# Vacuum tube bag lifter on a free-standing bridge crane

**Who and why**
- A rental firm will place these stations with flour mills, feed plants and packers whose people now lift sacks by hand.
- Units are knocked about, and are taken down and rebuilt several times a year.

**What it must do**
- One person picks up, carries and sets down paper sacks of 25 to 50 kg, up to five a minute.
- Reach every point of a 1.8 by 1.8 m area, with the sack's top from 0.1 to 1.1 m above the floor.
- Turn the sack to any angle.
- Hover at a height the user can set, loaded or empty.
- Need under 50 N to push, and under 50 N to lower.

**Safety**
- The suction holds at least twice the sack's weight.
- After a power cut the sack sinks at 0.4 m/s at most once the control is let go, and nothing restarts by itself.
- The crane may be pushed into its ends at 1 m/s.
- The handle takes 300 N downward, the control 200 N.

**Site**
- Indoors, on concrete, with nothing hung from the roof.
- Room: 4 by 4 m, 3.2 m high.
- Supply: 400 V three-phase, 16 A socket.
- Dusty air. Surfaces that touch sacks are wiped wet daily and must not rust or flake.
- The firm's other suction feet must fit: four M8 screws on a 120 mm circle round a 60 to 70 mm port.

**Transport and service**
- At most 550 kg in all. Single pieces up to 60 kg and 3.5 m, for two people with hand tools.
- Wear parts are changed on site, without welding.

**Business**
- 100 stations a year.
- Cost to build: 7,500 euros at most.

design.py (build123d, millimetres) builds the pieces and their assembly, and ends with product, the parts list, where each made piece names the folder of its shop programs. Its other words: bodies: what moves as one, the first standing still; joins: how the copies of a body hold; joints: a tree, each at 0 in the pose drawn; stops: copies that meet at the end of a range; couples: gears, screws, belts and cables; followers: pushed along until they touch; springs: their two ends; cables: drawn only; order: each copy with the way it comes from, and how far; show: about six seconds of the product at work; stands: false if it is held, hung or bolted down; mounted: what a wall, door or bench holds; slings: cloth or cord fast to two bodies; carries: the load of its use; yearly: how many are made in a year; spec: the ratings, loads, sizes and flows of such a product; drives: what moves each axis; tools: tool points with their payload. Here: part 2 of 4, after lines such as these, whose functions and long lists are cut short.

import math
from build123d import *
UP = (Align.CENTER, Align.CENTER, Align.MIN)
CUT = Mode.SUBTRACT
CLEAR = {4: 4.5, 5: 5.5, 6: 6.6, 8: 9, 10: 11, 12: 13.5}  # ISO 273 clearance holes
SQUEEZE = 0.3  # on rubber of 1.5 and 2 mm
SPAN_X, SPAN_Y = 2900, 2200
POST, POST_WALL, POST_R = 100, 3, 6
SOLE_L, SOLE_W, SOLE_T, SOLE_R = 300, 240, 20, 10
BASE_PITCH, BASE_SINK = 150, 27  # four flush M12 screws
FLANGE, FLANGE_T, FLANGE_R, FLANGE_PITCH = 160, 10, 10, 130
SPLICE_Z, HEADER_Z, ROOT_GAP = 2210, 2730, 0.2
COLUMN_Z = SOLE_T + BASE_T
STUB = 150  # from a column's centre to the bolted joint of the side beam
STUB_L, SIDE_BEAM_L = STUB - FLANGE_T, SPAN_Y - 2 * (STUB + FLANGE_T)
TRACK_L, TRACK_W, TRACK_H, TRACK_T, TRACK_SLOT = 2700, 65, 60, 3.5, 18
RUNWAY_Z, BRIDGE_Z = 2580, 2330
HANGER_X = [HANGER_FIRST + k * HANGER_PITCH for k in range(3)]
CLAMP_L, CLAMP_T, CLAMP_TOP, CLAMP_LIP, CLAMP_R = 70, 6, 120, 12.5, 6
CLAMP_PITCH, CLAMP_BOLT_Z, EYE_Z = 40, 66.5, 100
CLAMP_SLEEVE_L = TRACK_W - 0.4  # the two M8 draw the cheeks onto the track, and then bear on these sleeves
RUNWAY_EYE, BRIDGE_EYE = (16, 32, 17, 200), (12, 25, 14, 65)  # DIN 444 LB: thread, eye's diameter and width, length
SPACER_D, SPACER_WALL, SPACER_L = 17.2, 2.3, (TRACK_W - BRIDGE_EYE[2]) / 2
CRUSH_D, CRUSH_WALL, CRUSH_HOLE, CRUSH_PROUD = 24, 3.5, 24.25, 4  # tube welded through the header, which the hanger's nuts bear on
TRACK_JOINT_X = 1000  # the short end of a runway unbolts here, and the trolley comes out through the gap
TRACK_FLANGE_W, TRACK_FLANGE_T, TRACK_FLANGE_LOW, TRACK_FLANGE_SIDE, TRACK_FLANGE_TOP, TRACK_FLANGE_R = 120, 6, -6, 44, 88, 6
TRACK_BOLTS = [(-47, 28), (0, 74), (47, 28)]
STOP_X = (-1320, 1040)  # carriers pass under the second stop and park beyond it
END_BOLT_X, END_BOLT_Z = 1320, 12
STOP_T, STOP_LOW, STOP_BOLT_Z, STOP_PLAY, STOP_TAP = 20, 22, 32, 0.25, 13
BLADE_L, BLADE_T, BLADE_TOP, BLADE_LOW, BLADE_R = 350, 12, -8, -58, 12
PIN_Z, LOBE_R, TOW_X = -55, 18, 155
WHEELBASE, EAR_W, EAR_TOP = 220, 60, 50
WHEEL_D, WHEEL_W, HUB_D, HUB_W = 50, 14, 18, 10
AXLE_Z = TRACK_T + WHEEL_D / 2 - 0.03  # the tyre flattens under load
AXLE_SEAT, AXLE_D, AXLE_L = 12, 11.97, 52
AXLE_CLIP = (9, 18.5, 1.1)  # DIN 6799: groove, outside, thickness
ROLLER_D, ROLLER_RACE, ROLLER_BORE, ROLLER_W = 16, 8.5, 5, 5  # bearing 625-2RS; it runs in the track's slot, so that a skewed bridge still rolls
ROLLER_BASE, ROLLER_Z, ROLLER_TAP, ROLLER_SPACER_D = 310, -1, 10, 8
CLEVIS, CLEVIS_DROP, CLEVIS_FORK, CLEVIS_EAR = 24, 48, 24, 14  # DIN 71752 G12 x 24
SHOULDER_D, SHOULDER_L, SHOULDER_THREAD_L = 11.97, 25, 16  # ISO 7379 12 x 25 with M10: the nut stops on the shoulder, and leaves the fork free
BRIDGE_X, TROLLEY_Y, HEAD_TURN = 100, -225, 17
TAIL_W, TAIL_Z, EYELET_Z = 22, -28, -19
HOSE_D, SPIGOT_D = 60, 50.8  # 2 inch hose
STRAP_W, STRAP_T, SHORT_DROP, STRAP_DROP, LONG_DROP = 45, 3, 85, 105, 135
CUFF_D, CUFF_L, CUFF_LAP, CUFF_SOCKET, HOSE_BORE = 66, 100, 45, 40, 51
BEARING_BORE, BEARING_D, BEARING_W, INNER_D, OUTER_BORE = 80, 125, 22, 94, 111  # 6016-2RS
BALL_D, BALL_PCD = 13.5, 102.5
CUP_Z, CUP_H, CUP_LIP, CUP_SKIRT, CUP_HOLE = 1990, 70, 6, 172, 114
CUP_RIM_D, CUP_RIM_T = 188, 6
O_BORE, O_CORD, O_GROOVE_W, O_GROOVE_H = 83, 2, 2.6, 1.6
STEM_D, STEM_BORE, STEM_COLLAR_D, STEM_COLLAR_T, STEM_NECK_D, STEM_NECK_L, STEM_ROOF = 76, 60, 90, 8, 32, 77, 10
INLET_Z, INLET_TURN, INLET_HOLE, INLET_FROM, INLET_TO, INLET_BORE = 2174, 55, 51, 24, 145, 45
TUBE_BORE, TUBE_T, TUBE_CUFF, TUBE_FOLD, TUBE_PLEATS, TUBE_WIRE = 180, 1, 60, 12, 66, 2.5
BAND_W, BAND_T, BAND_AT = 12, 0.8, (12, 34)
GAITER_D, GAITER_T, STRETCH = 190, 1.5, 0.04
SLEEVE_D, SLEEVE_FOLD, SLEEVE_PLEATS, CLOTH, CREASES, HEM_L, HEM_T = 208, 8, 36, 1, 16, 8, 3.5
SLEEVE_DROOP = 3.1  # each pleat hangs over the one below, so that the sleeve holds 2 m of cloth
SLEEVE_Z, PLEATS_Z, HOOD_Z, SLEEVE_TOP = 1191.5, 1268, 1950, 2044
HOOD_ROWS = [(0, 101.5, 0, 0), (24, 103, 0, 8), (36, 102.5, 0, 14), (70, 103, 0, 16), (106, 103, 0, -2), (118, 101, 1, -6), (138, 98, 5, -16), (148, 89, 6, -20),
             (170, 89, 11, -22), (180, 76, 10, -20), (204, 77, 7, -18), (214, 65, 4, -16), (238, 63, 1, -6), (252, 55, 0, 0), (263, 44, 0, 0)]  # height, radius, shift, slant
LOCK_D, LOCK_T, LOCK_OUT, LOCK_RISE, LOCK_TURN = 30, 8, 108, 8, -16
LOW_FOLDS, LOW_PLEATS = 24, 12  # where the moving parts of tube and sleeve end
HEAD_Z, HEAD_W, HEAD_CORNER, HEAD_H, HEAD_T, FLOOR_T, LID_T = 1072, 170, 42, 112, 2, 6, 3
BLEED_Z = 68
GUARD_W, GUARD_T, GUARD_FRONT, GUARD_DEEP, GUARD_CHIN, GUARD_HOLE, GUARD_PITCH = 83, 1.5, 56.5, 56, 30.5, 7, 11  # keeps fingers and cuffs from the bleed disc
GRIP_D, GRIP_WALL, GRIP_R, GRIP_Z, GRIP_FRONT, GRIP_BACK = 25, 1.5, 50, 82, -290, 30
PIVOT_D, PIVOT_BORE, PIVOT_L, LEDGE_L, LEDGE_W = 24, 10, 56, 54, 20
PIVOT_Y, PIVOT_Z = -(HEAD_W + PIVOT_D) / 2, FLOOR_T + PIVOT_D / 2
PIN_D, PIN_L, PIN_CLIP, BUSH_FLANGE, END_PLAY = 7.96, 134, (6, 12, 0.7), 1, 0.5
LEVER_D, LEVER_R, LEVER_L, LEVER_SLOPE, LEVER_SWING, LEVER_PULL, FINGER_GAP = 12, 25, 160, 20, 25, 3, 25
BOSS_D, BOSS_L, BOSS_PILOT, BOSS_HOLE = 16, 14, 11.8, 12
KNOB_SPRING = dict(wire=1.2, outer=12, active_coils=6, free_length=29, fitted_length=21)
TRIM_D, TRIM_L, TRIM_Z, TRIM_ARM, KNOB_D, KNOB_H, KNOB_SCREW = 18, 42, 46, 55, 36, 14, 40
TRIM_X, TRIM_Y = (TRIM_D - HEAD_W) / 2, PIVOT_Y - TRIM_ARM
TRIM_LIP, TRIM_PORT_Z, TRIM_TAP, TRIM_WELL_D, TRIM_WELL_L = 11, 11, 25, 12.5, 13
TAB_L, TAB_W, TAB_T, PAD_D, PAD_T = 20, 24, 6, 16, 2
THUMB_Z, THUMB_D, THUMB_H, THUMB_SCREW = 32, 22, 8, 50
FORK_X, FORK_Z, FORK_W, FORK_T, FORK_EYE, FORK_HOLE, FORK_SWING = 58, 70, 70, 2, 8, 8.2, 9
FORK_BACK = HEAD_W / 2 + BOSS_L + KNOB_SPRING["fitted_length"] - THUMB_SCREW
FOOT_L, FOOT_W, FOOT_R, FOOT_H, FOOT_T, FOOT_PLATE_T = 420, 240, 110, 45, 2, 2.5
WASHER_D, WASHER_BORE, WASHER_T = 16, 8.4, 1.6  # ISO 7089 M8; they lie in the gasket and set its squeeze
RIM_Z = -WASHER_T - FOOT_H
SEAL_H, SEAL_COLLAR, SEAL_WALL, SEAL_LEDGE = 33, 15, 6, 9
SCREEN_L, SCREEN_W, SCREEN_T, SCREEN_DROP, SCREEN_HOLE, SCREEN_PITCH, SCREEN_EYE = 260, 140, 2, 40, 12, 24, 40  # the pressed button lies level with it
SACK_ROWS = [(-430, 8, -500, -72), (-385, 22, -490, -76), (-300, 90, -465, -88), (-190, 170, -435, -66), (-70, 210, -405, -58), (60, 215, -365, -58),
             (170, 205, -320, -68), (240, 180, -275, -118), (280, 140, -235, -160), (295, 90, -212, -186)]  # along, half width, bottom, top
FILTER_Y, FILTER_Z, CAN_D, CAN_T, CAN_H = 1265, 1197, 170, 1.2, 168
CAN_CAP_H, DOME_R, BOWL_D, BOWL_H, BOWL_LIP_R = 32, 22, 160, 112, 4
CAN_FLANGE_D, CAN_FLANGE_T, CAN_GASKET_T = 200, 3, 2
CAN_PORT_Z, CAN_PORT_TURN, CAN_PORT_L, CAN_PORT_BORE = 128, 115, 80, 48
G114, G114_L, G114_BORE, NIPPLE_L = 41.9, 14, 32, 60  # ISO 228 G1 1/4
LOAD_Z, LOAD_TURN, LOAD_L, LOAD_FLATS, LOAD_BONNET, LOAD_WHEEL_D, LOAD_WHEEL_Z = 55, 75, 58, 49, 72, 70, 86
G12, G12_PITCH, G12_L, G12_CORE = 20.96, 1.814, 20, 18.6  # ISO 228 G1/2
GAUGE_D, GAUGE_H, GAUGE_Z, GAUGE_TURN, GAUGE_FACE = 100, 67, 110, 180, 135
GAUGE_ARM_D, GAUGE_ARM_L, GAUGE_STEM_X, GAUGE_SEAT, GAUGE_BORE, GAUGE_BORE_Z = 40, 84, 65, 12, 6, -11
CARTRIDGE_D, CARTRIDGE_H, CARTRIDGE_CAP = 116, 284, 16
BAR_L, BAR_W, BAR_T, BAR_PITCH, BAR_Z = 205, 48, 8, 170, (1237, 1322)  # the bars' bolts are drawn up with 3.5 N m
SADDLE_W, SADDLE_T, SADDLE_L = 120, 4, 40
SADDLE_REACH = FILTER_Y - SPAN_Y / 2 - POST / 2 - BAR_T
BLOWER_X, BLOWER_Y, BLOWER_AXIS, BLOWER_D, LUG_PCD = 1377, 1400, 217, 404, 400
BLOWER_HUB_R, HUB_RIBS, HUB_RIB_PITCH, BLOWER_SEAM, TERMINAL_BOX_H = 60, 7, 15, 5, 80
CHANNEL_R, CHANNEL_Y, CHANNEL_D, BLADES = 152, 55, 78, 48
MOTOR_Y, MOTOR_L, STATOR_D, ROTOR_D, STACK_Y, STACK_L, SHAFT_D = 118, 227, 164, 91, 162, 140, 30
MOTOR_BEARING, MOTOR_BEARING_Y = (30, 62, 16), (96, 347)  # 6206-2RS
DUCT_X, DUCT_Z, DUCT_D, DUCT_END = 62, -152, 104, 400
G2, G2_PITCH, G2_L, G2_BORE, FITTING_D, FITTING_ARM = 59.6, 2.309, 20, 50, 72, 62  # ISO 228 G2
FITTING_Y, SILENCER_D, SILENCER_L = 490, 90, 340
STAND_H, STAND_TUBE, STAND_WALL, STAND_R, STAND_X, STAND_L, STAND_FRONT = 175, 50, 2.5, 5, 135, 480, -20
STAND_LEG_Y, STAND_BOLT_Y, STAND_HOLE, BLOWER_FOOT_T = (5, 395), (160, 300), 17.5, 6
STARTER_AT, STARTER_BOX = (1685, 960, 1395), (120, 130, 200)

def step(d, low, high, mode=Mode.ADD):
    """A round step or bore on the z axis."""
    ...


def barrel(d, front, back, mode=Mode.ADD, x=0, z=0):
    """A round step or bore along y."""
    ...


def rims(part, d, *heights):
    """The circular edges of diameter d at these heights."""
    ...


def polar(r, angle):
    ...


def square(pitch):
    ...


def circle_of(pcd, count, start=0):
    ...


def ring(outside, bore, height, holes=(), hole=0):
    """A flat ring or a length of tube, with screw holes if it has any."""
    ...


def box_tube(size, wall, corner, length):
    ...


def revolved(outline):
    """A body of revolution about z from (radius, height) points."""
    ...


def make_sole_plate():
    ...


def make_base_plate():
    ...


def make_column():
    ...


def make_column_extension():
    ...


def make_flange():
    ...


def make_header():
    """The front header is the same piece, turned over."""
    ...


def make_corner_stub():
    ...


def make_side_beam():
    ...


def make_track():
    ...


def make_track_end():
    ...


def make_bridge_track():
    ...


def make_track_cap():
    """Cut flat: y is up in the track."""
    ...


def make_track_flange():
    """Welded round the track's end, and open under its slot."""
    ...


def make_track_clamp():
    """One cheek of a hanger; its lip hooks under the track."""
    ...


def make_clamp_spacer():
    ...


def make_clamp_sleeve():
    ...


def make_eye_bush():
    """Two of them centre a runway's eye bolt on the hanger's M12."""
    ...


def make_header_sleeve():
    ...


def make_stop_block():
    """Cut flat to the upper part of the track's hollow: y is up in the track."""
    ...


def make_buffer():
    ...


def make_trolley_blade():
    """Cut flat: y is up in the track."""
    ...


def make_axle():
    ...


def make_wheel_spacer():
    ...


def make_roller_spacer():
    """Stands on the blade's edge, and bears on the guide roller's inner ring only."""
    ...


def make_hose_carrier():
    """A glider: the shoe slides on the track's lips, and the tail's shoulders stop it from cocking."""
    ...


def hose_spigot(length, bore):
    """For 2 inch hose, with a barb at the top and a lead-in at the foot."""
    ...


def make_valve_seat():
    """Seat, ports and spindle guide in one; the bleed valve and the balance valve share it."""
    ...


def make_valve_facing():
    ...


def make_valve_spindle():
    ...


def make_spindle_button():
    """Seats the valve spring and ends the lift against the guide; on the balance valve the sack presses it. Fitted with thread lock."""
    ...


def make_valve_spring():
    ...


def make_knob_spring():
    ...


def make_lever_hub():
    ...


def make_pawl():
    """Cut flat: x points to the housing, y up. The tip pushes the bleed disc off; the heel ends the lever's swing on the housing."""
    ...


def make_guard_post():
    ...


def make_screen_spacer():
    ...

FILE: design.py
def make_filter_cap():
    """Spun, its crown at z = 0."""
    with BuildPart() as part:
        step(CAN_D, 0, CAN_CAP_H)
        fillet(rims(part, CAN_D, 0), DOME_R)
        offset(amount=-CAN_T, openings=part.faces().sort_by(Axis.Z)[-1])
        step(SPIGOT_D + 0.2, 0, CAN_T, CUT)
    return part.part


def make_filter_bowl():
    r, rim = BOWL_D / 2, CAN_FLANGE_D / 2
    with BuildPart() as part:
        with BuildSketch(Plane.XZ) as section:
            Polygon((0, 0), (r, 0), (r, BOWL_H - CAN_T), (rim, BOWL_H - CAN_T), (rim, BOWL_H), (r - CAN_T, BOWL_H), (r - CAN_T, CAN_T), (0, CAN_T), align=None)
            for corner, radius in ((r, 0), DOME_R), ((r - CAN_T, CAN_T), DOME_R - CAN_T), ((r, BOWL_H - CAN_T), BOWL_LIP_R), ((r - CAN_T, BOWL_H), BOWL_LIP_R + CAN_T):
                fillet(section.vertices().sort_by_distance((*corner, 0))[0], radius)
        revolve(axis=Axis.Z)
    return part.part


def make_filter_flange():
    return ring(CAN_FLANGE_D, BOWL_D, CAN_FLANGE_T)


def make_filter_gasket():
    return ring(CAN_FLANGE_D - 2, CAN_D, CAN_GASKET_T)


def make_filter_port():
    return hose_spigot(CAN_PORT_L, CAN_PORT_BORE)


def make_gauge_arm():
    """Holds the gauge upright beside the can, and leads the air in under its thread; x points away from the can."""
    with BuildPart() as part:
        with BuildSketch(Plane.YZ):
            Circle(GAUGE_ARM_D / 2)
        extrude(amount=GAUGE_ARM_L)
        with BuildSketch(Plane.YZ):
            with Locations((0, GAUGE_BORE_Z)):
                Circle(GAUGE_BORE / 2)
        extrude(amount=GAUGE_STEM_X, mode=CUT)
        with Locations((GAUGE_STEM_X, 0, GAUGE_SEAT)):
            Box(GAUGE_ARM_D, GAUGE_ARM_D, GAUGE_ARM_D, align=UP, mode=CUT)
        with Locations((GAUGE_STEM_X, 0, GAUGE_SEAT - G12_L - 2)):
            Cylinder(G12 / 2, GAUGE_ARM_D, align=UP, mode=CUT)  # G1/2
        with Locations((GAUGE_STEM_X, 0, GAUGE_SEAT - G12_L - 6)):
            Cylinder(G12_CORE / 2, GAUGE_ARM_D, align=UP, mode=CUT)
    return part.part


def make_filter_saddle():
    with BuildPart() as part:
        with BuildSketch():
            Rectangle(SADDLE_W, SADDLE_L, align=(Align.CENTER, Align.MIN))
            with Locations((0, SADDLE_REACH)):
                Circle(CAN_D / 2, mode=CUT)
        extrude(amount=SADDLE_T)
    return part.part


def make_clamp_bar():
    with BuildPart() as part:
        with BuildSketch():
            RectangleRounded(BAR_L, BAR_W, BAR_T / 2)
            with GridLocations(BAR_PITCH, 0, 2, 1):
                Circle(CLEAR[10] / 2, mode=CUT)
        extrude(amount=BAR_T)
    return part.part


def make_filter_bar():
    """The same plate, welded to a saddle."""
    return make_clamp_bar()


def make_stand_rail():
    with BuildPart() as part:
        add(box_tube(STAND_TUBE, STAND_WALL, STAND_R, STAND_L))
        for y in STAND_BOLT_Y:
            barrel(STAND_HOLE, -STAND_TUBE, STAND_TUBE, CUT, z=y - STAND_FRONT)
    return part.part


def make_stand_sleeve():
    return ring(SPACER_D, SPACER_D - 2 * SPACER_WALL, STAND_TUBE)


def make_stand_leg():
    return box_tube(STAND_TUBE, STAND_WALL, STAND_R, STAND_H - STAND_TUBE)


def make_stand_tie():
    return box_tube(STAND_TUBE, STAND_WALL, STAND_R, 2 * STAND_X - STAND_TUBE)


# ---- Standard parts

HEX = {6: (10, 4, 5.2, 7), 8: (13, 5.3, 6.8, 9.2), 10: (16, 6.4, 8.4, 11.4), 12: (18, 7.5, 10.8, 14.4), 16: (24, 10, 14.8, 19.6)}  # across flats, head, nut, lock nut


def hexagon(flats, height):
    with BuildPart() as part:
        with BuildSketch():
            RegularPolygon(flats / 2, 6, major_radius=False)
        extrude(amount=height)
    return part.part


def make_bolt(d, length):
    with BuildPart() as part:
        add(hexagon(*HEX[d][:2]))
        step(d, -length, 0)
        chamfer(rims(part, d, -length), 0.6)
    return part.part


def make_nut(d, height=0, insert=False):
    flats, _, plain, locking = HEX[d]
    with BuildPart() as part:
        add(hexagon(flats, height or plain))
        if insert:
            step(0.87 * flats, plain, locking)
        step(d, 0, locking, CUT)
    return part.part


def make_cap_screw(d, length, head, key):
    with BuildPart() as part:
        step(head, 0, d)
        step(d, -length, 0)
        with Locations((0, 0, 0.45 * d)):
            add(hexagon(key, d), mode=CUT)
    return part.part


def make_button_screw(d, length, head, high, key):
    with BuildPart() as part:
        with BuildSketch(Plane.XZ):
            with BuildLine():
                Polyline((0.2 * head, high), (0, high), (0, -length), (0.4 * d, -length), (d / 2, 0.1 * d - length), (d / 2, 0), (head / 2, 0), (head / 2, 0.15 * high))
                RadiusArc((head / 2, 0.15 * high), (0.2 * head, high), -0.6 * head)
            make_face()
        revolve(axis=Axis.Z)
        with Locations((0, 0, 0.4 * high)):
            add(hexagon(key, high), mode=CUT)
    return part.part


def make_shoulder_screw():
    with BuildPart() as part:
        step(18, 0, 9)
        step(SHOULDER_D, -SHOULDER_L, 0)
        step(10, -SHOULDER_L - SHOULDER_THREAD_L, -SHOULDER_L)
        chamfer(rims(part, 10, -SHOULDER_L - SHOULDER_THREAD_L) + rims(part, 18, 9), 0.8)
        with Locations((0, 0, 4)):
            add(hexagon(6, 6), mode=CUT)
    return part.part


def make_base_screw():
    with BuildPart() as part:
        add(revolved([(0, 0), (13.44, 0), (6, -7.44), (6, -28.8), (4.8, -30), (0, -30)]))
        with Locations((0, 0, -4.5)):
            add(hexagon(8, 5), mode=CUT)
    return part.part


def make_e_clip(groove, outside, thickness):
    with BuildPart() as part:
        with BuildSketch():
            Circle(outside / 2)
            Circle(groove / 2, mode=CUT)
            Polygon((0.3 * groove, 0), (0.3 * groove, -0.42 * groove), (outside, -0.7 * groove), (outside, 0.7 * groove), (0.3 * groove, 0.42 * groove), align=None, mode=CUT)
            Rectangle(outside, 0.84 * groove, align=(Align.MIN, Align.CENTER), mode=CUT)
        extrude(amount=thickness)
    return part.part


def make_eye_bolt(d, eye, width, length):
    with BuildPart() as part:
        barrel(eye, -width / 2, width / 2)
        step(d, 0, length)
        barrel(d + 0.05, -width, width, CUT)
    return part.part


def make_clevis():
    with BuildPart() as part:
        with Locations((0, 0, -30)):
            Box(CLEVIS, CLEVIS, 30 + CLEVIS_EAR, align=UP)
        chamfer(part.edges().filter_by(Axis.Y).group_by(Axis.Z)[-1], 6)
        step(20, -CLEVIS_DROP, -30)
        with Locations((0, 0, -CLEVIS_FORK)):
            Box(CLEVIS, BLADE_T + 0.2, CLEVIS_DROP, align=UP, mode=CUT)
        barrel(AXLE_SEAT, -CLEVIS, CLEVIS, CUT)
        step(12, -CLEVIS_DROP, -CLEVIS_FORK, CUT)
    return part.part


def make_wheel():
    with BuildPart() as part:
        Cylinder(WHEEL_D / 2, WHEEL_W)
        chamfer(part.edges().filter_by(GeomType.CIRCLE), 1)
        step(30, HUB_W / 2, WHEEL_W, CUT)
        step(30, -WHEEL_W, -HUB_W / 2, CUT)
        Cylinder(HUB_D / 2 + 0.05, WHEEL_W, mode=CUT)
    return part.part


def make_flanged_bush():
    with BuildPart() as part:
        step(15, 0, BUSH_FLANGE)
        step(PIVOT_BORE + 0.06, -9, 0)
        step(8.04, -9, BUSH_FLANGE, CUT)
    return part.part


def make_grip_plug():
    with BuildPart() as part:
        step(GRIP_D, 0, 4)
        fillet(rims(part, GRIP_D, 4), 2)
        step(GRIP_D - 2 * GRIP_WALL + 0.6, -12, 0)
    return part.part


def make_height_knob():
    with BuildPart() as part:
        with BuildSketch(Plane.XY.offset(KNOB_H / 2 - 2)):
            Circle(KNOB_D / 2)
            with PolarLocations(KNOB_D / 2 + 3, 6):
                Circle(6, mode=CUT)
        extrude(amount=KNOB_H / 2 + 2)
        step(BOSS_D, 0, KNOB_H / 2)
        step(8, -KNOB_SCREW, 0)
    return part.part


def make_thumb_screw():
    return revolved([(0, THUMB_H), (THUMB_D / 2 - 1, THUMB_H), (THUMB_D / 2, THUMB_H - 1), (THUMB_D / 2, 0), (4, 0), (4, -THUMB_SCREW), (0, -THUMB_SCREW)])


def make_o_ring():
    with BuildPart() as part:
        Torus((O_BORE + O_CORD) / 2, O_CORD / 2)
    return part.part


def make_bearing_outer_ring():
    with BuildPart() as part:
        step(BEARING_D, 0, BEARING_W)
        step(OUTER_BORE, 0, BEARING_W, CUT)
        with Locations((0, 0, BEARING_W / 2)):
            Torus(BALL_PCD / 2, BALL_D / 2)
        for z in (1, BEARING_W - 2):
            with Locations((0, 0, z)):
                add(ring(OUTER_BORE, INNER_D + 0.06, 1))
    return part.part


def make_bearing_inner_ring():
    with BuildPart() as part:
        step(INNER_D, 0, BEARING_W)
        step(BEARING_BORE, 0, BEARING_W, CUT)
        with Locations((0, 0, BEARING_W / 2)):
            Torus(BALL_PCD / 2, BALL_D / 2 + 0.04, mode=CUT)
    return part.part


# ---- Tube, sleeve and hose fittings, bought

TUBE_LOW = HEAD_Z + HEAD_H + LID_T
TUBE_TOP = CUP_Z + CUP_H - CUP_RIM_T
VALLEY = SLEEVE_D / 2 - CLOTH - SLEEVE_FOLD
FOLDS = [TUBE_CUFF + 4 + k * (CUP_Z - TUBE_LOW - TUBE_CUFF - 8) / (2 * TUBE_PLEATS) for k in range(2 * TUBE_PLEATS + 1)]


def bellows(folds, cuff, end):
    """Neoprene cloth that folds inward between the turns of a steel helix, from a wire-free cuff that begins at z = end."""
    r, way = TUBE_BORE / 2, 1 if folds[0] > end else -1
    pleats = [(r - TUBE_FOLD * (k % 2), z) for k, z in enumerate(folds)]
    inside = [(r - STRETCH, end), (r - STRETCH, end + way * cuff)] + pleats
    outside = [(r + TUBE_T, end), (r + TUBE_T, end + way * cuff)] + [(x + TUBE_WIRE, z) for x, z in pleats]
    return revolved(inside + outside[::-1])


def make_lift_tube():
    return bellows(FOLDS[2 * LOW_FOLDS:][::-1], CUP_H - CUP_RIM_T, TUBE_TOP - TUBE_LOW)


def make_lift_tube_end():
    """The part of the lift tube that goes with the head."""
    return bellows(FOLDS[:2 * LOW_FOLDS + 1], TUBE_CUFF, 0)


def band_clamp(d, housing):
    with BuildPart() as part:
        step(d + 2 * BAND_T, 0, BAND_W)
        with Locations((d / 2, 0, 0)):
            Box(2 * housing, 20, BAND_W, align=UP)
        step(d, 0, BAND_W, CUT)
    return part.part


def make_clamp_cover():
    """A rubber band whose two lips grip the tube above and below the clamps."""
    a, b, end = TUBE_BORE / 2 + TUBE_T - STRETCH, GAITER_D / 2, TUBE_CUFF - 2
    return revolved([(a, 0), (b, 0), (b, end - 4), (a + GAITER_T, end), (a, end), (a, end - 4), (b - GAITER_T, end - 8), (b - GAITER_T, 8), (a, 4)])


def crease(z, r, sway=0.0, bulge=0.0, shift=0, slant=0, droop=0, seed=0, half=0):
    """One uneven ring of gathered cloth: it sways up and down, bulges in and out, and droops in proportion to how far it stands out."""
    points = []
    for k in range(CREASES):
        a = 2 * math.pi * (k + half / 2) / CREASES
        rise = sway * (0.6 * math.sin(2 * a + 2.4 * seed) + 0.4 * math.sin(3 * a + 1.1 * seed * seed))
        reach = r + bulge * (0.6 * math.sin(3 * a + 1.7 * seed) + 0.4 * math.sin(5 * a + 0.9 * seed * seed))
        points.append((shift + reach * math.cos(a), reach * math.sin(a), z + rise + slant * math.cos(a) - droop * (reach - VALLEY)))
    return points


def crumpled(rings, ends=False):
    """Cloth or paper that buckles in diamonds from ring to ring."""
    facets = [rings[0], rings[-1]] if ends else []
    for n in range(len(rings) - ends):
        even, odd = (rings[n], rings[(n + 1) % len(rings)])[::1 if n % 2 == 0 else -1]
        for k in range(len(even)):
            facets += [(even[k - 1], even[k], odd[k - 1]), (odd[k - 1], even[k], odd[k])]
    return Solid(Shell([Face(Wire.make_polygon(facet)) for facet in facets]))


def cloth(rows, seed=0, staggered=False):
    """A tube of cloth through rows of (height, radius, sway, bulge, shift, slant and droop); its ends taper to an edge."""
    inside, outside = ([crease(z, r + t, *uneven, seed=seed + k, half=staggered * k % 2) for k, (z, r, *uneven) in enumerate(rows)] for t in (0, CLOTH))
    top, bottom = (crease(rows[n][0] + out, rows[n][1] + CLOTH / 2, half=staggered * half % 2) for n, out, half in ((-1, 0.5, len(rows)), (0, -0.5, 1)))
    return crumpled(inside + [top] + outside[::-1] + [bottom])


def pleats(first, last):
    """Rows of the sleeve from one valley to another."""
    pitch = (HOOD_Z - 6 - PLEATS_Z) / SLEEVE_PLEATS
    return [(PLEATS_Z - SLEEVE_Z + k * pitch / 2, VALLEY + SLEEVE_FOLD * (k % 2), 0.3 * pitch * (k % 2), 1.5 * (k % 2), 0, 0, SLEEVE_DROOP) for k in range(2 * first, 2 * last + 1)]


def hem(z):
    return Pos(0, 0, z) * ring(GAITER_D + 2 * HEM_T, GAITER_D, HEM_L)


def make_tube_sleeve():
    neck, top = GAITER_D / 2 + 2, SLEEVE_TOP - SLEEVE_Z - HEM_L
    rows = pleats(LOW_PLEATS, SLEEVE_PLEATS)
    return cloth([(rows[0][0] - 4, VALLEY)] + rows + [(CUP_Z - SLEEVE_Z, neck), (top + 2, neck)], 30) + hem(top)


def make_tube_sleeve_end():
    """The part of the sleeve that goes with the head."""
    neck, rows = GAITER_D / 2 + 2, pleats(0, LOW_PLEATS)
    return cloth([(HEM_L - 2, neck), (HEM_L + 4, neck + 3, 0, 1), (24, neck + 4.5, 4, 1.5), (40, neck + 3, 5, 1.5), (56, neck)] + rows[:-1] + [(rows[-1][0] - 4, VALLEY)]) + hem(0)


def make_swivel_hood():
    """The sleeve's top, which stays with the stem while the tube turns."""
    top, neck = HOOD_ROWS[-1][0], STEM_NECK_D / 2
    rows = [(z, r, 2.5 * (0 < z < 250), (0 < z) + 4 * (130 < z < 250), shift, slant) for z, r, shift, slant in HOOD_ROWS]
    with BuildPart() as part:
        add(cloth(rows + [(top + 5, neck + 1.5)], staggered=True))
        step(2 * (neck + HEM_T), top + 2, top + 2 + HEM_L)
        step(0.97 * 2 * neck, top, top + 2 + HEM_L, CUT)  # elastic hem
        with Locations(Pos(0, 0, INLET_Z - HOOD_Z) * Rot(0, 0, INLET_TURN - HEAD_TURN) * Rot(0, 90, 0)):
            Cylinder(SPIGOT_D / 2 + 0.5, 2 * SLEEVE_D, align=UP, mode=CUT)
    return part.part


def make_cord(lock=False):
    with BuildPart() as part:
        Torus(GAITER_D / 2 + 1.5, 1.5)
        if lock:
            with Locations((0, -GAITER_D / 2 - 1.5, 0)):
                Box(6, LOCK_OUT - GAITER_D / 2, 2.5, align=(Align.CENTER, Align.MAX, Align.CENTER))
            barrel(LOCK_D, -LOCK_OUT - LOCK_T, -LOCK_OUT, z=LOCK_RISE)
            barrel(14, -LOCK_OUT - LOCK_T, -LOCK_OUT - LOCK_T / 2, CUT, z=LOCK_RISE)
    return part.part


def make_hose_cuff():
    """Screw-on end of the 2 inch hose; the spigot goes in at z = 0."""
    socket = CUFF_L - CUFF_SOCKET
    return revolved([(SPIGOT_D / 2, 0), (HOSE_D / 2 - 1, 0), (HOSE_D / 2 - 1, CUFF_LAP - 8), (CUFF_D / 2, CUFF_LAP), (CUFF_D / 2, CUFF_L), (HOSE_D / 2, CUFF_L), (HOSE_D / 2, socket), (SPIGOT_D / 2, socket)])


def make_suction_hose(top, tail, through):
    """From the filter's outlet to the blower's inlet; it leaves both cuffs upward."""
    rise = Vector(0, 0, CUFF_SOCKET + 5)
    with BuildPart() as part:
        with BuildLine() as path:
            Spline(top + rise, *through, tail + rise, tangents=[(0, 0, 1), (0, 0, -1)], tangent_scalars=(1, 1))
        for d, mode in ((HOSE_D, Mode.ADD), (HOSE_BORE, CUT)):
            with BuildSketch(Plane(top + rise)):
                Circle(d / 2)
            sweep(path=path.line, mode=mode)
        with BuildSketch(Plane(top), Plane(tail)):
            Circle(HOSE_D / 2)
            Circle(HOSE_BORE / 2, mode=CUT)
        extrude(amount=rise.Z)
    return part.part


def make_hose_strap(drop, way, aside, eyelet=6):
    """Webbing round the hose, hung by an eyelet at the origin."""
    loop = Plane((0, aside, -drop), z_dir=way)
    with BuildPart() as part:
        with Locations((0, 0, 10)):
            Box(STRAP_W * 0.7, STRAP_T, drop + 10, align=(Align.CENTER, Align.CENTER, Align.MAX))
        with Locations(loop):
            Cylinder(HOSE_D / 2 + 1 + STRAP_T, STRAP_W)
            Cylinder(HOSE_D / 2 + 1, 4 * STRAP_W, mode=CUT)
        barrel(CLEAR[eyelet], -STRAP_T, STRAP_T, CUT)
    return part.part


def make_sack():
    rows = SACK_ROWS[:1] + [[w * a + (1 - w) * b for a, b in zip(*pair)] for pair in zip(SACK_ROWS, SACK_ROWS[1:]) for w in (0.75, 0.25)] + SACK_ROWS[-1:]
    rings = [[(x, half * math.copysign(abs(c) ** 0.75, c), (low + high) / 2 + (high - low) / 2 * math.copysign(abs(s) ** (0.5 if s > 0 else 0.8), s))
              for c, s in circle_of(2, 30, 6 * (n % 2))] for n, (x, half, low, high) in enumerate(rows)]
    with BuildPart() as part:
        add(crumpled(rings, ends=True))
        with Locations((60, 0, RIM_Z - SEAL_H)):
            Box(640, 600, 100, align=UP, mode=CUT)
    return part.part


# ---- Filter parts, blower, pipe fittings and starter, bought


def make_filter_cartridge():
    with BuildPart() as part:
        with BuildSketch(Plane.XY.offset(8)):
            Polygon(*[polar(CARTRIDGE_D / 2 - 18 * (k % 2), 7.5 * k) for k in range(48)], align=None)
            Polygon(*[polar(CARTRIDGE_D / 2 - 4 - 16 * (k % 2), 7.5 * k) for k in range(48)], align=None, mode=CUT)
        extrude(amount=CARTRIDGE_H - 8)
        step(CARTRIDGE_D, 2, 8)
        step(CARTRIDGE_D - 16, 0, 2)
    return part.part


def make_cartridge_cap():
    """Rubber; it grips the outlet tube."""
    return ring(CARTRIDGE_D, SPIGOT_D - 0.5, CARTRIDGE_CAP)


def make_toggle_clip():
    """x points away from the can; the jaws take flange, gasket and bowl."""
    low, top = SQUEEZE - CAN_GASKET_T - CAN_T, CAN_FLANGE_T
    with BuildPart() as part:
        with BuildSketch(Plane.XZ):
            Polygon((-11, low), (-11, low - 1.5), (3, low - 1.5), (7, 8), (2, 34), (0, 34), (4, 9), (1, top + 1.5), (-11, top + 1.5), (-11, top), (0, top), (0, low), align=None)
        extrude(amount=14, both=True)
    return part.part


def make_load_nipple():
    return ring(G114, G114 - 6.5, NIPPLE_L)


def make_load_valve_body():
    with BuildPart() as part:
        for z in (0, LOAD_L - G114_L):
            with Locations((0, 0, z)):
                add(hexagon(LOAD_FLATS, G114_L))
        step(LOAD_FLATS - 1, G114_L, LOAD_L - G114_L)
        with Locations(Pos(0, 0, LOAD_L / 2) * Rot(0, -90, 0)):
            Cylinder(14, LOAD_BONNET - 26, align=UP)
            Cylinder(9, LOAD_BONNET, align=UP)
        with Locations(Pos(26 - LOAD_BONNET, 0, LOAD_L / 2) * Rot(0, -90, 0)):
            add(hexagon(30, 9))
            Cylinder(4.03, LOAD_BONNET, align=UP, mode=CUT)
        step(G114_BORE, 0, LOAD_L, CUT)
        step(G114, 0, G114_L + 1, CUT)
        step(G114, LOAD_L - G114_L - 1, LOAD_L, CUT)
    return part.part


def make_load_valve_wheel():
    with BuildPart() as part:
        step(8, LOAD_BONNET - 26, LOAD_WHEEL_Z)
        step(16, LOAD_WHEEL_Z - 5, LOAD_WHEEL_Z + 5)
        with Locations((0, 0, LOAD_WHEEL_Z)):
            Torus(LOAD_WHEEL_D / 2 - 4, 4)
            with PolarLocations(LOAD_WHEEL_D / 4, 5):
                Box(LOAD_WHEEL_D / 2 - 8, 5, 4)
    return part.part


def make_load_silencer():
    with BuildPart() as part:
        add(hexagon(LOAD_FLATS - 3, 8))
        step(G114, -G114_L, 0)
        step(LOAD_FLATS - 4, 8, 70)
        with Locations((0, 0, 40)):
            with PolarLocations(0, 6, angular_range=180):
                Box(LOAD_FLATS, 4, 48, mode=CUT)
        step(G114_BORE, -G114_L, 66, CUT)
    return part.part


def make_vacuum_gauge():
    """Its stem points down, and its dial looks to -y."""
    with BuildPart() as part:
        step(G12, -G12_L, 0)
        add(hexagon(22, GAUGE_H - GAUGE_D / 2 + 3))
        barrel(GAUGE_D, -34, 14, z=GAUGE_H)
        barrel(GAUGE_D - 8, -34, -31, CUT, z=GAUGE_H)
        with Locations((0, -31, GAUGE_H)):
            Box(3, 2, 70)
        step(4, -G12_L, 10, CUT)
    return part.part


def about_y(outline, turn=360, start=0):
    """A body of revolution about y from (radius, y) points or a sketch."""
    with BuildPart() as part:
        with BuildSketch(Plane.XY.rotated((0, start, 0))):
            if isinstance(outline, Sketch):
                add(outline)
            else:
                Polygon(*outline, align=None)
        revolve(axis=Axis.Y, revolution_arc=turn)
    return part.part


def channel_section(d):
    with BuildSketch() as section:
        with Locations((CHANNEL_R, CHANNEL_Y)):
            Circle(d / 2)
    return section.sketch


def impeller_room():
    """The side channel, shut by the stripper between the two ports, and the impeller's gap."""
    y = CHANNEL_Y
    with BuildPart() as part:
        add(about_y([(0, y - 8), (116, y - 8), (116, y - 19), (187, y - 19), (187, y + 19), (116, y + 19), (116, y + 8), (32, y + 8), (32, y + 26), (0, y + 26)]))
        add(about_y(channel_section(CHANNEL_D), 336, 102))
    return part.part


def blower_lugs(front, back):
    for x, z in circle_of(LUG_PCD, 3, 60):
        barrel(26, front, back, x=x, z=z)
        barrel(8, front, back, CUT, x, z)


def make_blower_cover():
    """Cooling ribs run over the side channel, and every other one on to the hub, which has slanting ribs of its own."""
    y, r, hub = CHANNEL_Y, BLOWER_D / 2, BLOWER_HUB_R
    crest, root = [(112, 16), (132, 4), (166, 3), (188, 16), (r - 2, 38), (r - 2, 44)], [(195, 44), (188, 30), (172, 15.5), (152, 11), (131, 15.5), (115, 32)]
    with BuildPart() as part:
        add(about_y([(0, 12), (22, 12), (26, 24), (hub - 4, 24), (hub - 3, 12), (hub + 3, 12), (hub + 5, 30), (114, 30), (130, 14), (152, 9), (174, 14), (191, 29), (198, y - 12),
                     (r, y - 12), (r, y - BLOWER_SEAM), (r - BLOWER_SEAM, y - BLOWER_SEAM), (r - BLOWER_SEAM, y), (0, y)]))
        with BuildSketch(Plane.XZ.offset(-15).rotated((0, -45, 0))):
            with GridLocations(0, HUB_RIB_PITCH, 1, HUB_RIBS):
                Rectangle(2 * hub, 4)
            Circle(hub, mode=Mode.INTERSECT)
        extrude(amount=-10)
        for x, z in circle_of(186, 4, 26.25):
            barrel(14, 10, 34, x=x, z=z)
            barrel(6, 10, 22, CUT, x, z)
        blower_lugs(y - 22, y)
        add(impeller_room(), mode=CUT)
        for start, inner in ((3.75, [(104, 32)]), (11.25, [(hub, 32), (hub, 16)])):
            with BuildSketch(*[Plane.XY.rotated((0, start + 15 * k, 0)).offset(-2) for k in range(24)]):
                Polygon(*crest, *root, *inner, align=None)
        extrude(amount=4, clean=False)
    return part.part


def make_blower_housing():
    with BuildPart() as part:
        barrel(BLOWER_D, CHANNEL_Y, MOTOR_Y)
        fillet(part.edges().filter_by(GeomType.CIRCLE).sort_by(Axis.Y)[-1], 18)
        add(about_y([(50, 84), (104, 84), (104, MOTOR_Y - 6), (50, MOTOR_Y - 6)]), mode=CUT)
        blower_lugs(CHANNEL_Y, CHANNEL_Y + 24)
        add(impeller_room(), mode=CUT)
        barrel(SHAFT_D + 8, CHANNEL_Y, MOTOR_Y, CUT)
        barrel(MOTOR_BEARING[1], MOTOR_BEARING_Y[0], MOTOR_Y, CUT)
        for x in (-DUCT_X, DUCT_X):
            barrel(G2_BORE, CHANNEL_Y + 10, MOTOR_Y, CUT, x, DUCT_Z)
    return part.part


def make_blower_screw():
    return make_cap_screw(8, 40, 13, 6)


def make_impeller():
    y = CHANNEL_Y
    with BuildPart() as part:
        add(about_y([(SHAFT_D / 2, y - 6), (118, y - 6), (118, y - 18), (123, y - 18), (132, y - 5), (160, y - 1.5), (160, y + 1.5), (132, y + 5), (123, y + 18), (118, y + 18),
                     (118, y + 6), (30, y + 6), (30, y + 24), (SHAFT_D / 2, y + 24)]))
        add([Rot(0, 360 / BLADES * k, 0) * Pos(153, y, 0) * Box(64, 35, 3, mode=Mode.PRIVATE) for k in range(BLADES)])
    return part.part


def make_motor_rotor():
    with BuildPart() as part:
        barrel(SHAFT_D, CHANNEL_Y - 6, 402)
        barrel(SHAFT_D + 6, MOTOR_BEARING_Y[0] + MOTOR_BEARING[2], MOTOR_BEARING_Y[1])
        barrel(ROTOR_D, STACK_Y, STACK_Y + STACK_L)
        barrel(ROTOR_D - 10, STACK_Y - 14, STACK_Y + STACK_L + 14)
    return part.part


def make_motor_stator():
    with BuildPart() as part:
        barrel(STATOR_D, STACK_Y, STACK_Y + STACK_L)
        barrel(ROTOR_D + 1, STACK_Y, STACK_Y + STACK_L, CUT)
        add(about_y([(52, STACK_Y - 32), (74, STACK_Y - 32), (74, STACK_Y + STACK_L + 32), (52, STACK_Y + STACK_L + 32)]))
    return part.part


def make_motor_frame():
    with BuildPart() as part:
        with BuildSketch(Plane.XZ.offset(-MOTOR_Y)):
            Circle(STATOR_D / 2 + 6)
            with PolarLocations(STATOR_D / 2 + 10, 30):
                Rectangle(18, 3)
            with Locations((0, STATOR_D / 2 + 10)):
                Rectangle(70, 24)
            Circle(STATOR_D / 2, mode=CUT)
        extrude(amount=-MOTOR_L)
        with Locations((0, 230, STATOR_D / 2)):
            Cylinder(14, 60, mode=CUT)
    return part.part


def make_end_shield():
    y = MOTOR_Y + MOTOR_L
    bearing = MOTOR_BEARING[1] / 2
    return about_y([(bearing, y), (STATOR_D / 2 + 6, y), (STATOR_D / 2 + 6, y + 8), (40, y + 12), (40, y + 24), (SHAFT_D / 2 + 1, y + 24), (SHAFT_D / 2 + 1, y + 20), (bearing, y + 20)])


def make_motor_fan():
    with BuildPart() as part:
        barrel(150, 374, 377)
        barrel(44, 374, 402)
        add([Rot(0, 40 * k, 0) * Pos(50, 388, 0) * Box(62, 24, 2.5, mode=Mode.PRIVATE) for k in range(9)])
        barrel(SHAFT_D, 374, 402, CUT)
    return part.part


def make_fan_hood():
    y = MOTOR_Y + MOTOR_L
    with BuildPart() as part:
        add(about_y([(100, y), (102, y), (102, y + 48), (86, y + 72), (0, y + 72), (0, y + 70), (85, y + 70), (100, y + 47)]))
        with BuildSketch(Plane.XZ.offset(-y - 60)):
            with Locations(*[(i * 14, j * 14) for i in range(-5, 6) for j in range(-5, 6) if math.hypot(i, j) < 5.2]):
                Rectangle(10, 10)
        extrude(amount=-20, mode=CUT)
    return part.part


def make_terminal_box():
    floor = STATOR_D / 2 + 22
    with BuildPart() as part:
        with BuildSketch(Plane.XY.offset(floor)):
            with Locations((0, 230)):
                RectangleRounded(116, 116, 10)
        extrude(amount=TERMINAL_BOX_H)
        with Locations((0, 230, floor + 3)):
            Box(106, 106, TERMINAL_BOX_H - 6, align=UP, mode=CUT)
            Cylinder(14, 8, mode=CUT)
        with Locations((-10, 230, floor + 3)):
            Box(64, 30, 14, align=UP)
        with Locations(*[(x, y, floor + 17) for x in (-30, -10, 10) for y in (222.5, 237.5)]):
            Cylinder(2.5, 12, align=UP)
        with Locations(*[(x, 230 + y, floor + TERMINAL_BOX_H) for x, y in square(96)]):
            Cylinder(4, 3, align=UP)
        with Locations((66, 230, floor + 28)):
            Cylinder(13, 26, rotation=(0, 90, 0))
            Cylinder(6.2, 40, rotation=(0, 90, 0), mode=CUT)
    return part.part


def make_silencer_base():
    with BuildPart() as part:
        for x in (-DUCT_X, DUCT_X):
            barrel(DUCT_D, MOTOR_Y, DUCT_END, x=x, z=DUCT_Z)
        with Locations((0, sum(STAND_BOLT_Y) / 2, -BLOWER_AXIS)):
            Box(2 * STAND_X + STAND_TUBE, 190, BLOWER_FOOT_T, align=UP)
            Box(2 * DUCT_X + 30, 190, 40, align=UP)
        for x in (-DUCT_X, DUCT_X):
            barrel(G2_BORE, MOTOR_Y + 3, DUCT_END, CUT, x, DUCT_Z)
            with Locations(*[(x + 10 * k, MOTOR_Y, DUCT_Z) for k in range(-2, 3)]):
                Box(8, 8, G2_BORE - 6, mode=CUT)  # grating
            barrel(DUCT_D - 10, MOTOR_Y + 10, DUCT_END - 30, CUT, x, DUCT_Z)
            barrel(G2, DUCT_END - G2_L - 2, DUCT_END, CUT, x, DUCT_Z)  # G2
        with Locations(*[(x, y, -BLOWER_AXIS) for x in (-STAND_X, STAND_X) for y in STAND_BOLT_Y]):
            Cylinder(CLEAR[10] / 2, BLOWER_FOOT_T, align=UP, mode=CUT)
    return part.part


def make_fitting(through):
    """G2 street tee or elbow: the male end points to -y, the branch to +z."""
    male, run = FITTING_Y - DUCT_END, FITTING_ARM if through else 0
    with BuildPart() as part:
        barrel(G2, -male - G2_L, -male)
        barrel(FITTING_D - 6, -male, run)
        step(FITTING_D - (8 if through else 6), 0, FITTING_ARM)
        step(FITTING_D, FITTING_ARM - 10, FITTING_ARM)
        if through:
            barrel(FITTING_D, run - 10, run)
            barrel(G2, run - G2_L - 2, run, CUT)
        else:
            Sphere(FITTING_D / 2 - 2)
            Sphere(G2_BORE / 2 + 1, mode=CUT)
        barrel(G2_BORE, -male - G2_L, run, CUT)
        step(G2_BORE - 2, 0, FITTING_ARM, CUT)
        step(G2, FITTING_ARM - G2_L - 2, FITTING_ARM, CUT)
    return part.part


def make_hose_tail():
    with BuildPart() as part:
        add(hexagon(65, 12))
        step(G2, -G2_L, 0)
        step(SPIGOT_D, 12, 17 + CUFF_LAP)
        step(SPIGOT_D - 6, -G2_L, 17 + CUFF_LAP, CUT)
    return part.part


def make_outlet_silencer():
    r = SILENCER_D / 2
    return revolved([(G2_BORE / 2, -G2_L), (G2 / 2, -G2_L), (G2 / 2, 0), (G2 / 2 + 2, 0), (G2 / 2 + 2, 20), (r - 4, 20), (r, 24), (r, SILENCER_L - 4), (r - 4, SILENCER_L), (G2_BORE / 2, SILENCER_L)])


def make_relief_body():
    with BuildPart() as part:
        add(hexagon(65, 16))
        step(G2, -G2_L, 28)
        step(44, -G2_L, 28, CUT)
        with Locations((0, 0, 22)):
            Box(50, 10, 6, align=UP)
        step(8.2, 0, 28, CUT)
    return part.part


def make_relief_poppet():
    """Disc, stem and the two adjusting nuts; the disc opens inward."""
    with BuildPart() as part:
        step(48, -G2_L - 3, -G2_L)
        step(8, -G2_L, 72)
        with Locations((0, 0, 58)):
            add(hexagon(22, 5))
        with Locations((0, 0, 63)):
            add(hexagon(13, 6))
    return part.part


def make_relief_cap():
    with BuildPart() as part:
        step(66, 16, 86)
        step(G2, 16, 83, CUT)
        with Locations(*[(x, 0, 83) for x in range(-20, 21, 8)]):
            Box(4, 38, 3, align=UP, mode=CUT)
    return part.part


def make_starter_box():
    """Its front, at x = 0, looks to -x."""
    deep, wide, high = STARTER_BOX
    with BuildPart() as part:
        with BuildSketch(Plane.YZ.offset(20)):
            RectangleRounded(wide, high, 8)
        extrude(amount=deep - 20)
        with Locations((deep / 2 - 3, 0, 0)):
            Box(deep, wide - 6, high - 6, mode=CUT)
        with Locations(*[(deep, y, z) for y in (-50, 50) for z in (-85, 85)]):
            Cylinder(4.5 / 2, 10, rotation=(0, 90, 0), mode=CUT)  # for the wall's screws
        with Locations(*[(70, y, -high / 2 - 7) for y in (-30, 30)]):
            Cylinder(13, 18)
            Cylinder(6.2, 40, mode=CUT)
    return part.part


def make_starter_lid():
    _, wide, high = STARTER_BOX
    with BuildPart() as part:
        with BuildSketch(Plane.YZ):
            RectangleRounded(wide, high, 8)
        extrude(amount=20)
        with Locations((13, 0, 0)):
            Box(20, wide - 6, high - 6, mode=CUT)
    return part.part


def make_starter_gear():
    """Contactor above, motor circuit breaker below."""
    with BuildPart() as part:
        with Locations((STARTER_BOX[0] - 3, 0, 30)):
            Box(82, 45, 78, align=(Align.MAX, Align.CENTER, Align.CENTER))
        with Locations((STARTER_BOX[0] - 3, 0, -36)):
            Box(72, 90, 54, align=(Align.MAX, Align.CENTER, Align.CENTER))
    return part.part


def make_push_button():
    return revolved([(0, 0), (15, 0), (15, 8), (11, 8), (11, 14), (0, 14)])


def make_mains_plug():
    return revolved([(0, 0), (12, 0), (15, 25), (28, 45), (28, 105), (24, 105), (24, 135), (0, 135)])

# ---- Places

TO_X, TO_Y, FROM_X, FROM_Y, OVER = Rot(0, 90, 0), Rot(-90, 0, 0), Rot(0, -90, 0), Rot(90, 0, 0), Rot(180, 0, 0)  # where each turns a piece's z
HALF_TURN = Rot(0, 0, 180)
SIDES = (Rot(0, 0, 0), HALF_TURN)
POSTS = [Pos(a * SPAN_X / 2, b * SPAN_Y / 2) for a in (-1, 1) for b in (-1, 1)]
SPLICES = [post * Pos(0, 0, z) for z in (SPLICE_Z, HEADER_Z - FLANGE_T) for post in POSTS]
SPLICES += [Pos(a * SPAN_X / 2, b * (SPAN_Y / 2 - STUB), HEADER_Z + POST / 2) * Rot(-90 * b, 0, 0) for a in (-1, 1) for b in (-1, 1)]
SIDE_BEAMS = [Pos(a * SPAN_X / 2, 0, HEADER_Z + POST / 2) for a in (-1, 1)]
STUBS = [Pos(a * SPAN_X / 2, b * SPAN_Y / 2, HEADER_Z + POST / 2) * Rot(0, 0, -90 * b) * Rot(180 * (a != b), 0, 0) for a in (-1, 1) for b in (-1, 1)]
TRACKS = [Pos(0, -SPAN_Y / 2, RUNWAY_Z), Pos(0, SPAN_Y / 2, RUNWAY_Z), Pos(BRIDGE_X, 0, BRIDGE_Z) * Rot(0, 0, 90)]
HANGERS = [track * Pos(x, 0) for track in TRACKS[:2] for x in HANGER_X] + [TRACKS[2] * Pos(x, 0) for x in (-SPAN_Y / 2, SPAN_Y / 2)]
STOPS = [track * Pos(x, 0) * side for track in TRACKS for x, side in zip(STOP_X, SIDES)]
CROSS_BOLTS = [stop * Pos(0, 0, STOP_BOLT_Z) for stop in STOPS] + [TRACKS[2] * Pos(END_BOLT_X, 0, END_BOLT_Z) * HALF_TURN]
# Faces of the track's flanges, with z pointing out of the track: the six capped ends, then the runways' joints from the long and from the short side
TRACK_FACES = [track * Pos(x, 0) * side * Rot(0, 0, 90) * FROM_Y for track, x, side in
               [(track, x, side) for track in TRACKS for x, side in ((-TRACK_L / 2, HALF_TURN), (TRACK_L / 2, SIDES[0]))] + [(track, TRACK_JOINT_X, side) for side in SIDES for track in TRACKS[:2]]]
TROLLEYS = [track * Pos(x, 0) for track, x in zip(TRACKS, (BRIDGE_X, BRIDGE_X, TROLLEY_Y))]
AXLES = [trolley * Pos(x, 0, AXLE_Z) for trolley in TROLLEYS for x in (-WHEELBASE / 2, WHEELBASE / 2)]
AXLE_ENDS = [axle * side for axle in AXLES for side in (TO_Y, FROM_Y)]
ROLLERS = [trolley * Pos(x, 0, ROLLER_Z) for trolley in TROLLEYS for x in (-ROLLER_BASE / 2, ROLLER_BASE / 2)]
CLEVISES = [trolley * Pos(0, 0, PIN_Z) for trolley in TROLLEYS]
# track, place along it, strap's drop, way of the hose through the strap, share of the trolley's or bridge's travel (0: it stays until it is pushed)
ASKEW = (1, -0.15, 0.2)
CARRIER_ROWS = [(2, 335, STRAP_DROP, ASKEW, 0.69), (2, 660, STRAP_DROP, ASKEW, 0), (1, 483, SHORT_DROP, (0.7, -0.7, 0), 0.95), (1, 595, LONG_DROP, (0.8, 0.6, -0.1), 0)]
CARRIERS = [TRACKS[track] * Pos(x, 0) for track, x, *_ in CARRIER_ROWS]
STRAP_Y, END_STRAP_Y = (TAIL_W + STRAP_T) / 2, (TRACK_W + STRAP_T) / 2
END_DROP, END_ASIDE, END_WAY = 65, 25, (-0.4, 0.3, 0.85)
SWIVEL = Pos(BRIDGE_X, TROLLEY_Y, 0)
STEM, TUBE = SWIVEL * Rot(0, 0, INLET_TURN), SWIVEL * Rot(0, 0, HEAD_TURN)
HEAD = TUBE * Pos(0, 0, HEAD_Z)
VALVES = [HEAD * Pos(0, -HEAD_W / 2, BLEED_Z) * FROM_Y, HEAD * Pos(0, 0, FLOOR_T)]
PIVOT = HEAD * Pos(0, PIVOT_Y, PIVOT_Z)
LEVER = PIVOT * Rot(-LEVER_SLOPE, 0, 0)
TAB = PIVOT * Rot(LEVER_PULL, 0, 0) * Pos(0, -TRIM_ARM, TRIM_Z - PIVOT_Z - PAD_T)  # level when the lever is pulled up
TRIM = HEAD * Pos(TRIM_X, TRIM_Y, TRIM_Z)
KNOBS = [TRIM * Pos(0, 0, TRIM_L - TRIM_WELL_L + KNOB_SPRING["fitted_length"]), HEAD * Pos(FORK_BACK + THUMB_SCREW, 0, THUMB_Z) * TO_X]
FORK = HEAD * Pos(FORK_X, 0, FORK_Z)
GUARD = HEAD * Pos(0, -HEAD_W / 2 - GUARD_FRONT, BLEED_Z) * TO_Y * HALF_TURN
TUBE_ENDS = [TUBE * Pos(0, 0, TUBE_TOP) * OVER, TUBE * Pos(0, 0, TUBE_LOW)]
SCREEN_Z = -WASHER_T - FOOT_PLATE_T - SCREEN_DROP - SCREEN_T
FILTER = Pos(SPAN_X / 2, FILTER_Y, FILTER_Z)
BOWL_Z = SQUEEZE - CAN_GASKET_T - BOWL_H
CAN_TOP = CAN_H + CAN_CAP_H
PORT_IN, PORT_DEEP = CAN_D / 2 - 10, 28
FILTER_PORTS = [FILTER * Rot(0, 0, CAN_PORT_TURN) * Pos(PORT_IN, 0, CAN_PORT_Z) * TO_X, FILTER * Pos(0, 0, CAN_TOP - PORT_DEEP)]
LOAD_NIPPLE = FILTER * Rot(0, 0, LOAD_TURN) * Pos(PORT_IN, 0, LOAD_Z) * TO_X
LOAD_VALVE = LOAD_NIPPLE * Pos(0, 0, NIPPLE_L - G114_L)
LOAD_WHEEL = LOAD_VALVE * Pos(0, 0, LOAD_L / 2) * FROM_X
GAUGE_ARM = FILTER * Rot(0, 0, GAUGE_TURN) * Pos(PORT_IN, 0, GAUGE_Z)
BARS = [POSTS[3] * Pos(0, 0, z) for z in BAR_Z]
STAND = Pos(BLOWER_X, BLOWER_Y, 0)
BLOWER = STAND * Pos(0, 0, STAND_H + BLOWER_AXIS)
TEE, ELBOW = BLOWER * Pos(DUCT_X, FITTING_Y, DUCT_Z), BLOWER * Pos(-DUCT_X, FITTING_Y, DUCT_Z) * FROM_X
RELIEF = TEE * TO_Y * Pos(0, 0, FITTING_ARM)
CUFFS = [STEM * Pos(INLET_TO - CUFF_LAP, 0, INLET_Z) * TO_X, *[port * Pos(0, 0, CAN_PORT_L - CUFF_LAP) for port in FILTER_PORTS], TEE * Pos(0, 0, FITTING_ARM + 17)]
STARTER = Pos(*STARTER_AT)
PLUG = Pos(1515, 1620, 28) * Rot(0, 0, -5) * TO_Y
SUCTION_PATH = [(1487, 1298, 1650), (1590, 1390, 1712), (1695, 1480, 1630), (1738, 1570, 1415), (1742, 1680, 1154), (1700, 1765, 915), (1586, 1845, 700), (1475, 1882, 555)]


def at(place, x=0, y=0, z=0):
    return [round(v, 3) for v in (place * Pos(x, y, z)).position]


def way(place, x=0, y=0, z=0):
    return [round(v, 5) for v in (place * Pos(x, y, z)).position - place.position]


if __name__ == "__main__":
    sole, base, base_screw, column, extension, flange = make_sole_plate(), make_base_plate(), make_base_screw(), make_column(), make_column_extension(), make_flange()
    header, side_beam, track, clamp, spacer = make_header(), make_side_beam(), make_track(), make_track_clamp(), make_clamp_spacer()
    track_end, track_flange, track_cap, track_bolt = make_track_end(), make_track_flange(), make_track_cap(), make_bolt(8, 25)
    m6_lock, m8_lock, m10_lock, m12_lock = make_nut(6, insert=True), make_nut(8, insert=True), make_nut(10, insert=True), make_nut(12, insert=True)
    flange_bolt, clamp_bolt, hanger_bolt, stop_bolt, stop_screw = make_bolt(10, 35), make_bolt(8, 90), make_bolt(12, 100), make_bolt(8, 80), make_bolt(8, 12)
    long_eye, short_eye, thin_nut, clevis, clevis_pin = make_eye_bolt(*RUNWAY_EYE), make_eye_bolt(*BRIDGE_EYE), make_nut(12, 6), make_clevis(), make_shoulder_screw()
    stub, clamp_sleeve, eye_bush, m16_nut, m16_lock = make_corner_stub(), make_clamp_sleeve(), make_eye_bush(), make_nut(16), make_nut(16, insert=True)
    roller, roller_race, roller_spacer = ring(ROLLER_D, ROLLER_RACE + 0.06, ROLLER_W), ring(ROLLER_RACE, ROLLER_BORE, ROLLER_W), make_roller_spacer()
    stop_block, buffer, blade, axle, wheel_spacer, wheel = make_stop_block(), make_buffer(), make_trolley_blade(), make_axle(), make_wheel_spacer(), make_wheel()
    wheel_hub, axle_clip, pin_clip = ring(HUB_D, AXLE_SEAT, HUB_W), make_e_clip(*AXLE_CLIP), make_e_clip(*PIN_CLIP)
    carrier, strap, strap_bolt, cuff, hose_clip = make_hose_carrier(), make_hose_strap(STRAP_DROP, ASKEW, -STRAP_Y), make_bolt(6, 35), make_hose_cuff(), band_clamp(HOSE_D - 2, 9)
    swivel_screw, band, gaiter = make_cap_screw(5, 12, 8.5, 4), band_clamp(TUBE_BORE + 2 * TUBE_T, 1.5), make_clamp_cover()
    m5_screw, seat, facing, spindle, valve_spring = make_cap_screw(5, 20, 8.5, 4), make_valve_seat(), make_valve_facing(), make_valve_spindle(), make_valve_spring()
    button, hub, pawl, bush, knob_spring, grip_plug = make_spindle_button(), make_lever_hub(), make_pawl(), make_flanged_bush(), make_knob_spring(), make_grip_plug()
    foot_screw, m4_screw, guard_post = make_button_screw(8, 55, 14, 4.4, 5), make_button_screw(4, 8, 7.6, 2.2, 2.5), make_guard_post()
    pillar, port, saddle, bar, bar_bolt, toggle = make_screen_spacer(), make_filter_port(), make_filter_saddle(), make_clamp_bar(), make_bolt(10, 130), make_toggle_clip()
    rail, leg, tie, stand_bolt, blower_screw = make_stand_rail(), make_stand_leg(), make_stand_tie(), make_bolt(10, 70), make_blower_screw()
    motor_bearing, foam, push_button = ring(MOTOR_BEARING[1], SHAFT_D + 14.1, MOTOR_BEARING[2]), ring(DUCT_D - 10, G2_BORE + 6, DUCT_END - MOTOR_Y - 40), make_push_button()
    motor_race = ring(SHAFT_D + 14, SHAFT_D, MOTOR_BEARING[2])
    cheek, feet = TRACK_W / 2 + CLAMP_T, [STAND * Pos(x, y, STAND_H) for x in (-STAND_X, STAND_X) for y in STAND_BOLT_Y]
    hose_ends = [Vector(at(place, z=CUFF_L - CUFF_SOCKET)) for place in CUFFS[2:]]

    assembly = Compound(children=[
        *[post * sole for post in POSTS],  # Sole plate
        *[post * Pos(0, 0, SOLE_T) * base for post in POSTS],  # Base plate
        *[post * Pos(x, y, COLUMN_Z) * base_screw for post in POSTS for x, y in square(BASE_PITCH)],  # Base screw
        *[post * Pos(0, 0, COLUMN_Z) * column for post in POSTS],  # Column
        *[post * Pos(0, 0, SPLICE_Z + FLANGE_T) * extension for post in POSTS],  # Column extension
        *[splice * Pos(0, 0, z) * flange for z in (-FLANGE_T, 0) for splice in SPLICES],  # Flange
        *[splice * Pos(x, y, -FLANGE_T) * OVER * flange_bolt for splice in SPLICES for x, y in square(FLANGE_PITCH)],  # Flange bolt
        *[splice * Pos(x, y, FLANGE_T) * m10_lock for splice in SPLICES for x, y in square(FLANGE_PITCH)],  # Flange nut
        Pos(0, -SPAN_Y / 2, HEADER_Z + POST / 2) * OVER * header,  # Header-1
        Pos(0, SPAN_Y / 2, HEADER_Z + POST / 2) * header,  # Header-2
        *[place * stub for place in STUBS],  # Corner stub
        *[place * Pos(0, -SIDE_BEAM_L / 2) * TO_Y * side_beam for place in SIDE_BEAMS],  # Side beam
        *[hanger * Pos(0, 0, HEADER_Z - RUNWAY_Z - CRUSH_PROUD) * make_header_sleeve() for hanger in HANGERS[:6]],  # Header sleeve
        *[place * track for place in TRACKS[:2]],  # Track
        *[place * track_end for place in TRACKS[:2]],  # Track end
        TRACKS[2] * make_bridge_track(),  # Bridge track-1
        *[face * Pos(0, 0, -TRACK_FLANGE_T) * track_flange for face in TRACK_FACES],  # Track flange
        *[face * track_cap for face in TRACK_FACES[:6]],  # Track cap
        *[face * Pos(x, y, -TRACK_FLANGE_T) * OVER * track_bolt for face in TRACK_FACES[:8] for x, y in TRACK_BOLTS],  # Track bolt
        *[face * Pos(x, y, TRACK_FLANGE_T) * m8_lock for face in TRACK_FACES[:8] for x, y in TRACK_BOLTS],  # Track nut
        *[hanger * side * clamp for hanger in HANGERS for side in SIDES],  # Track clamp
        *[hanger * Pos(x, -cheek, CLAMP_BOLT_Z) * FROM_Y * clamp_bolt for hanger in HANGERS for x in (-CLAMP_PITCH / 2, CLAMP_PITCH / 2)],  # Clamp bolt
        *[hanger * Pos(x, cheek, CLAMP_BOLT_Z) * TO_Y * m8_lock for hanger in HANGERS for x in (-CLAMP_PITCH / 2, CLAMP_PITCH / 2)],  # Clamp nut
        *[hanger * Pos(x, -CLAMP_SLEEVE_L / 2, CLAMP_BOLT_Z) * TO_Y * clamp_sleeve for hanger in HANGERS for x in (-CLAMP_PITCH / 2, CLAMP_PITCH / 2)],  # Clamp sleeve
        *[hanger * side * Pos(0, RUNWAY_EYE[2] / 2, EYE_Z) * TO_Y * eye_bush for hanger in HANGERS[:6] for side in SIDES],  # Eye bush
        *[hanger * side * Pos(0, BRIDGE_EYE[2] / 2, EYE_Z) * TO_Y * spacer for hanger in HANGERS[6:] for side in SIDES],  # Clamp spacer
        *[hanger * Pos(0, -cheek, EYE_Z) * FROM_Y * hanger_bolt for hanger in HANGERS],  # Hanger bolt
        *[hanger * Pos(0, cheek, EYE_Z) * TO_Y * m12_lock for hanger in HANGERS],  # Hanger nut
        *[hanger * Pos(0, 0, EYE_Z) * long_eye for hanger in HANGERS[:6]],  # Runway eye bolt
        *[hanger * Pos(0, 0, HEADER_Z - RUNWAY_Z - CRUSH_PROUD) * OVER * m16_nut for hanger in HANGERS[:6]],  # Levelling nut
        *[hanger * Pos(0, 0, HEADER_Z - RUNWAY_Z + POST + CRUSH_PROUD) * m16_lock for hanger in HANGERS[:6]],  # Top nut
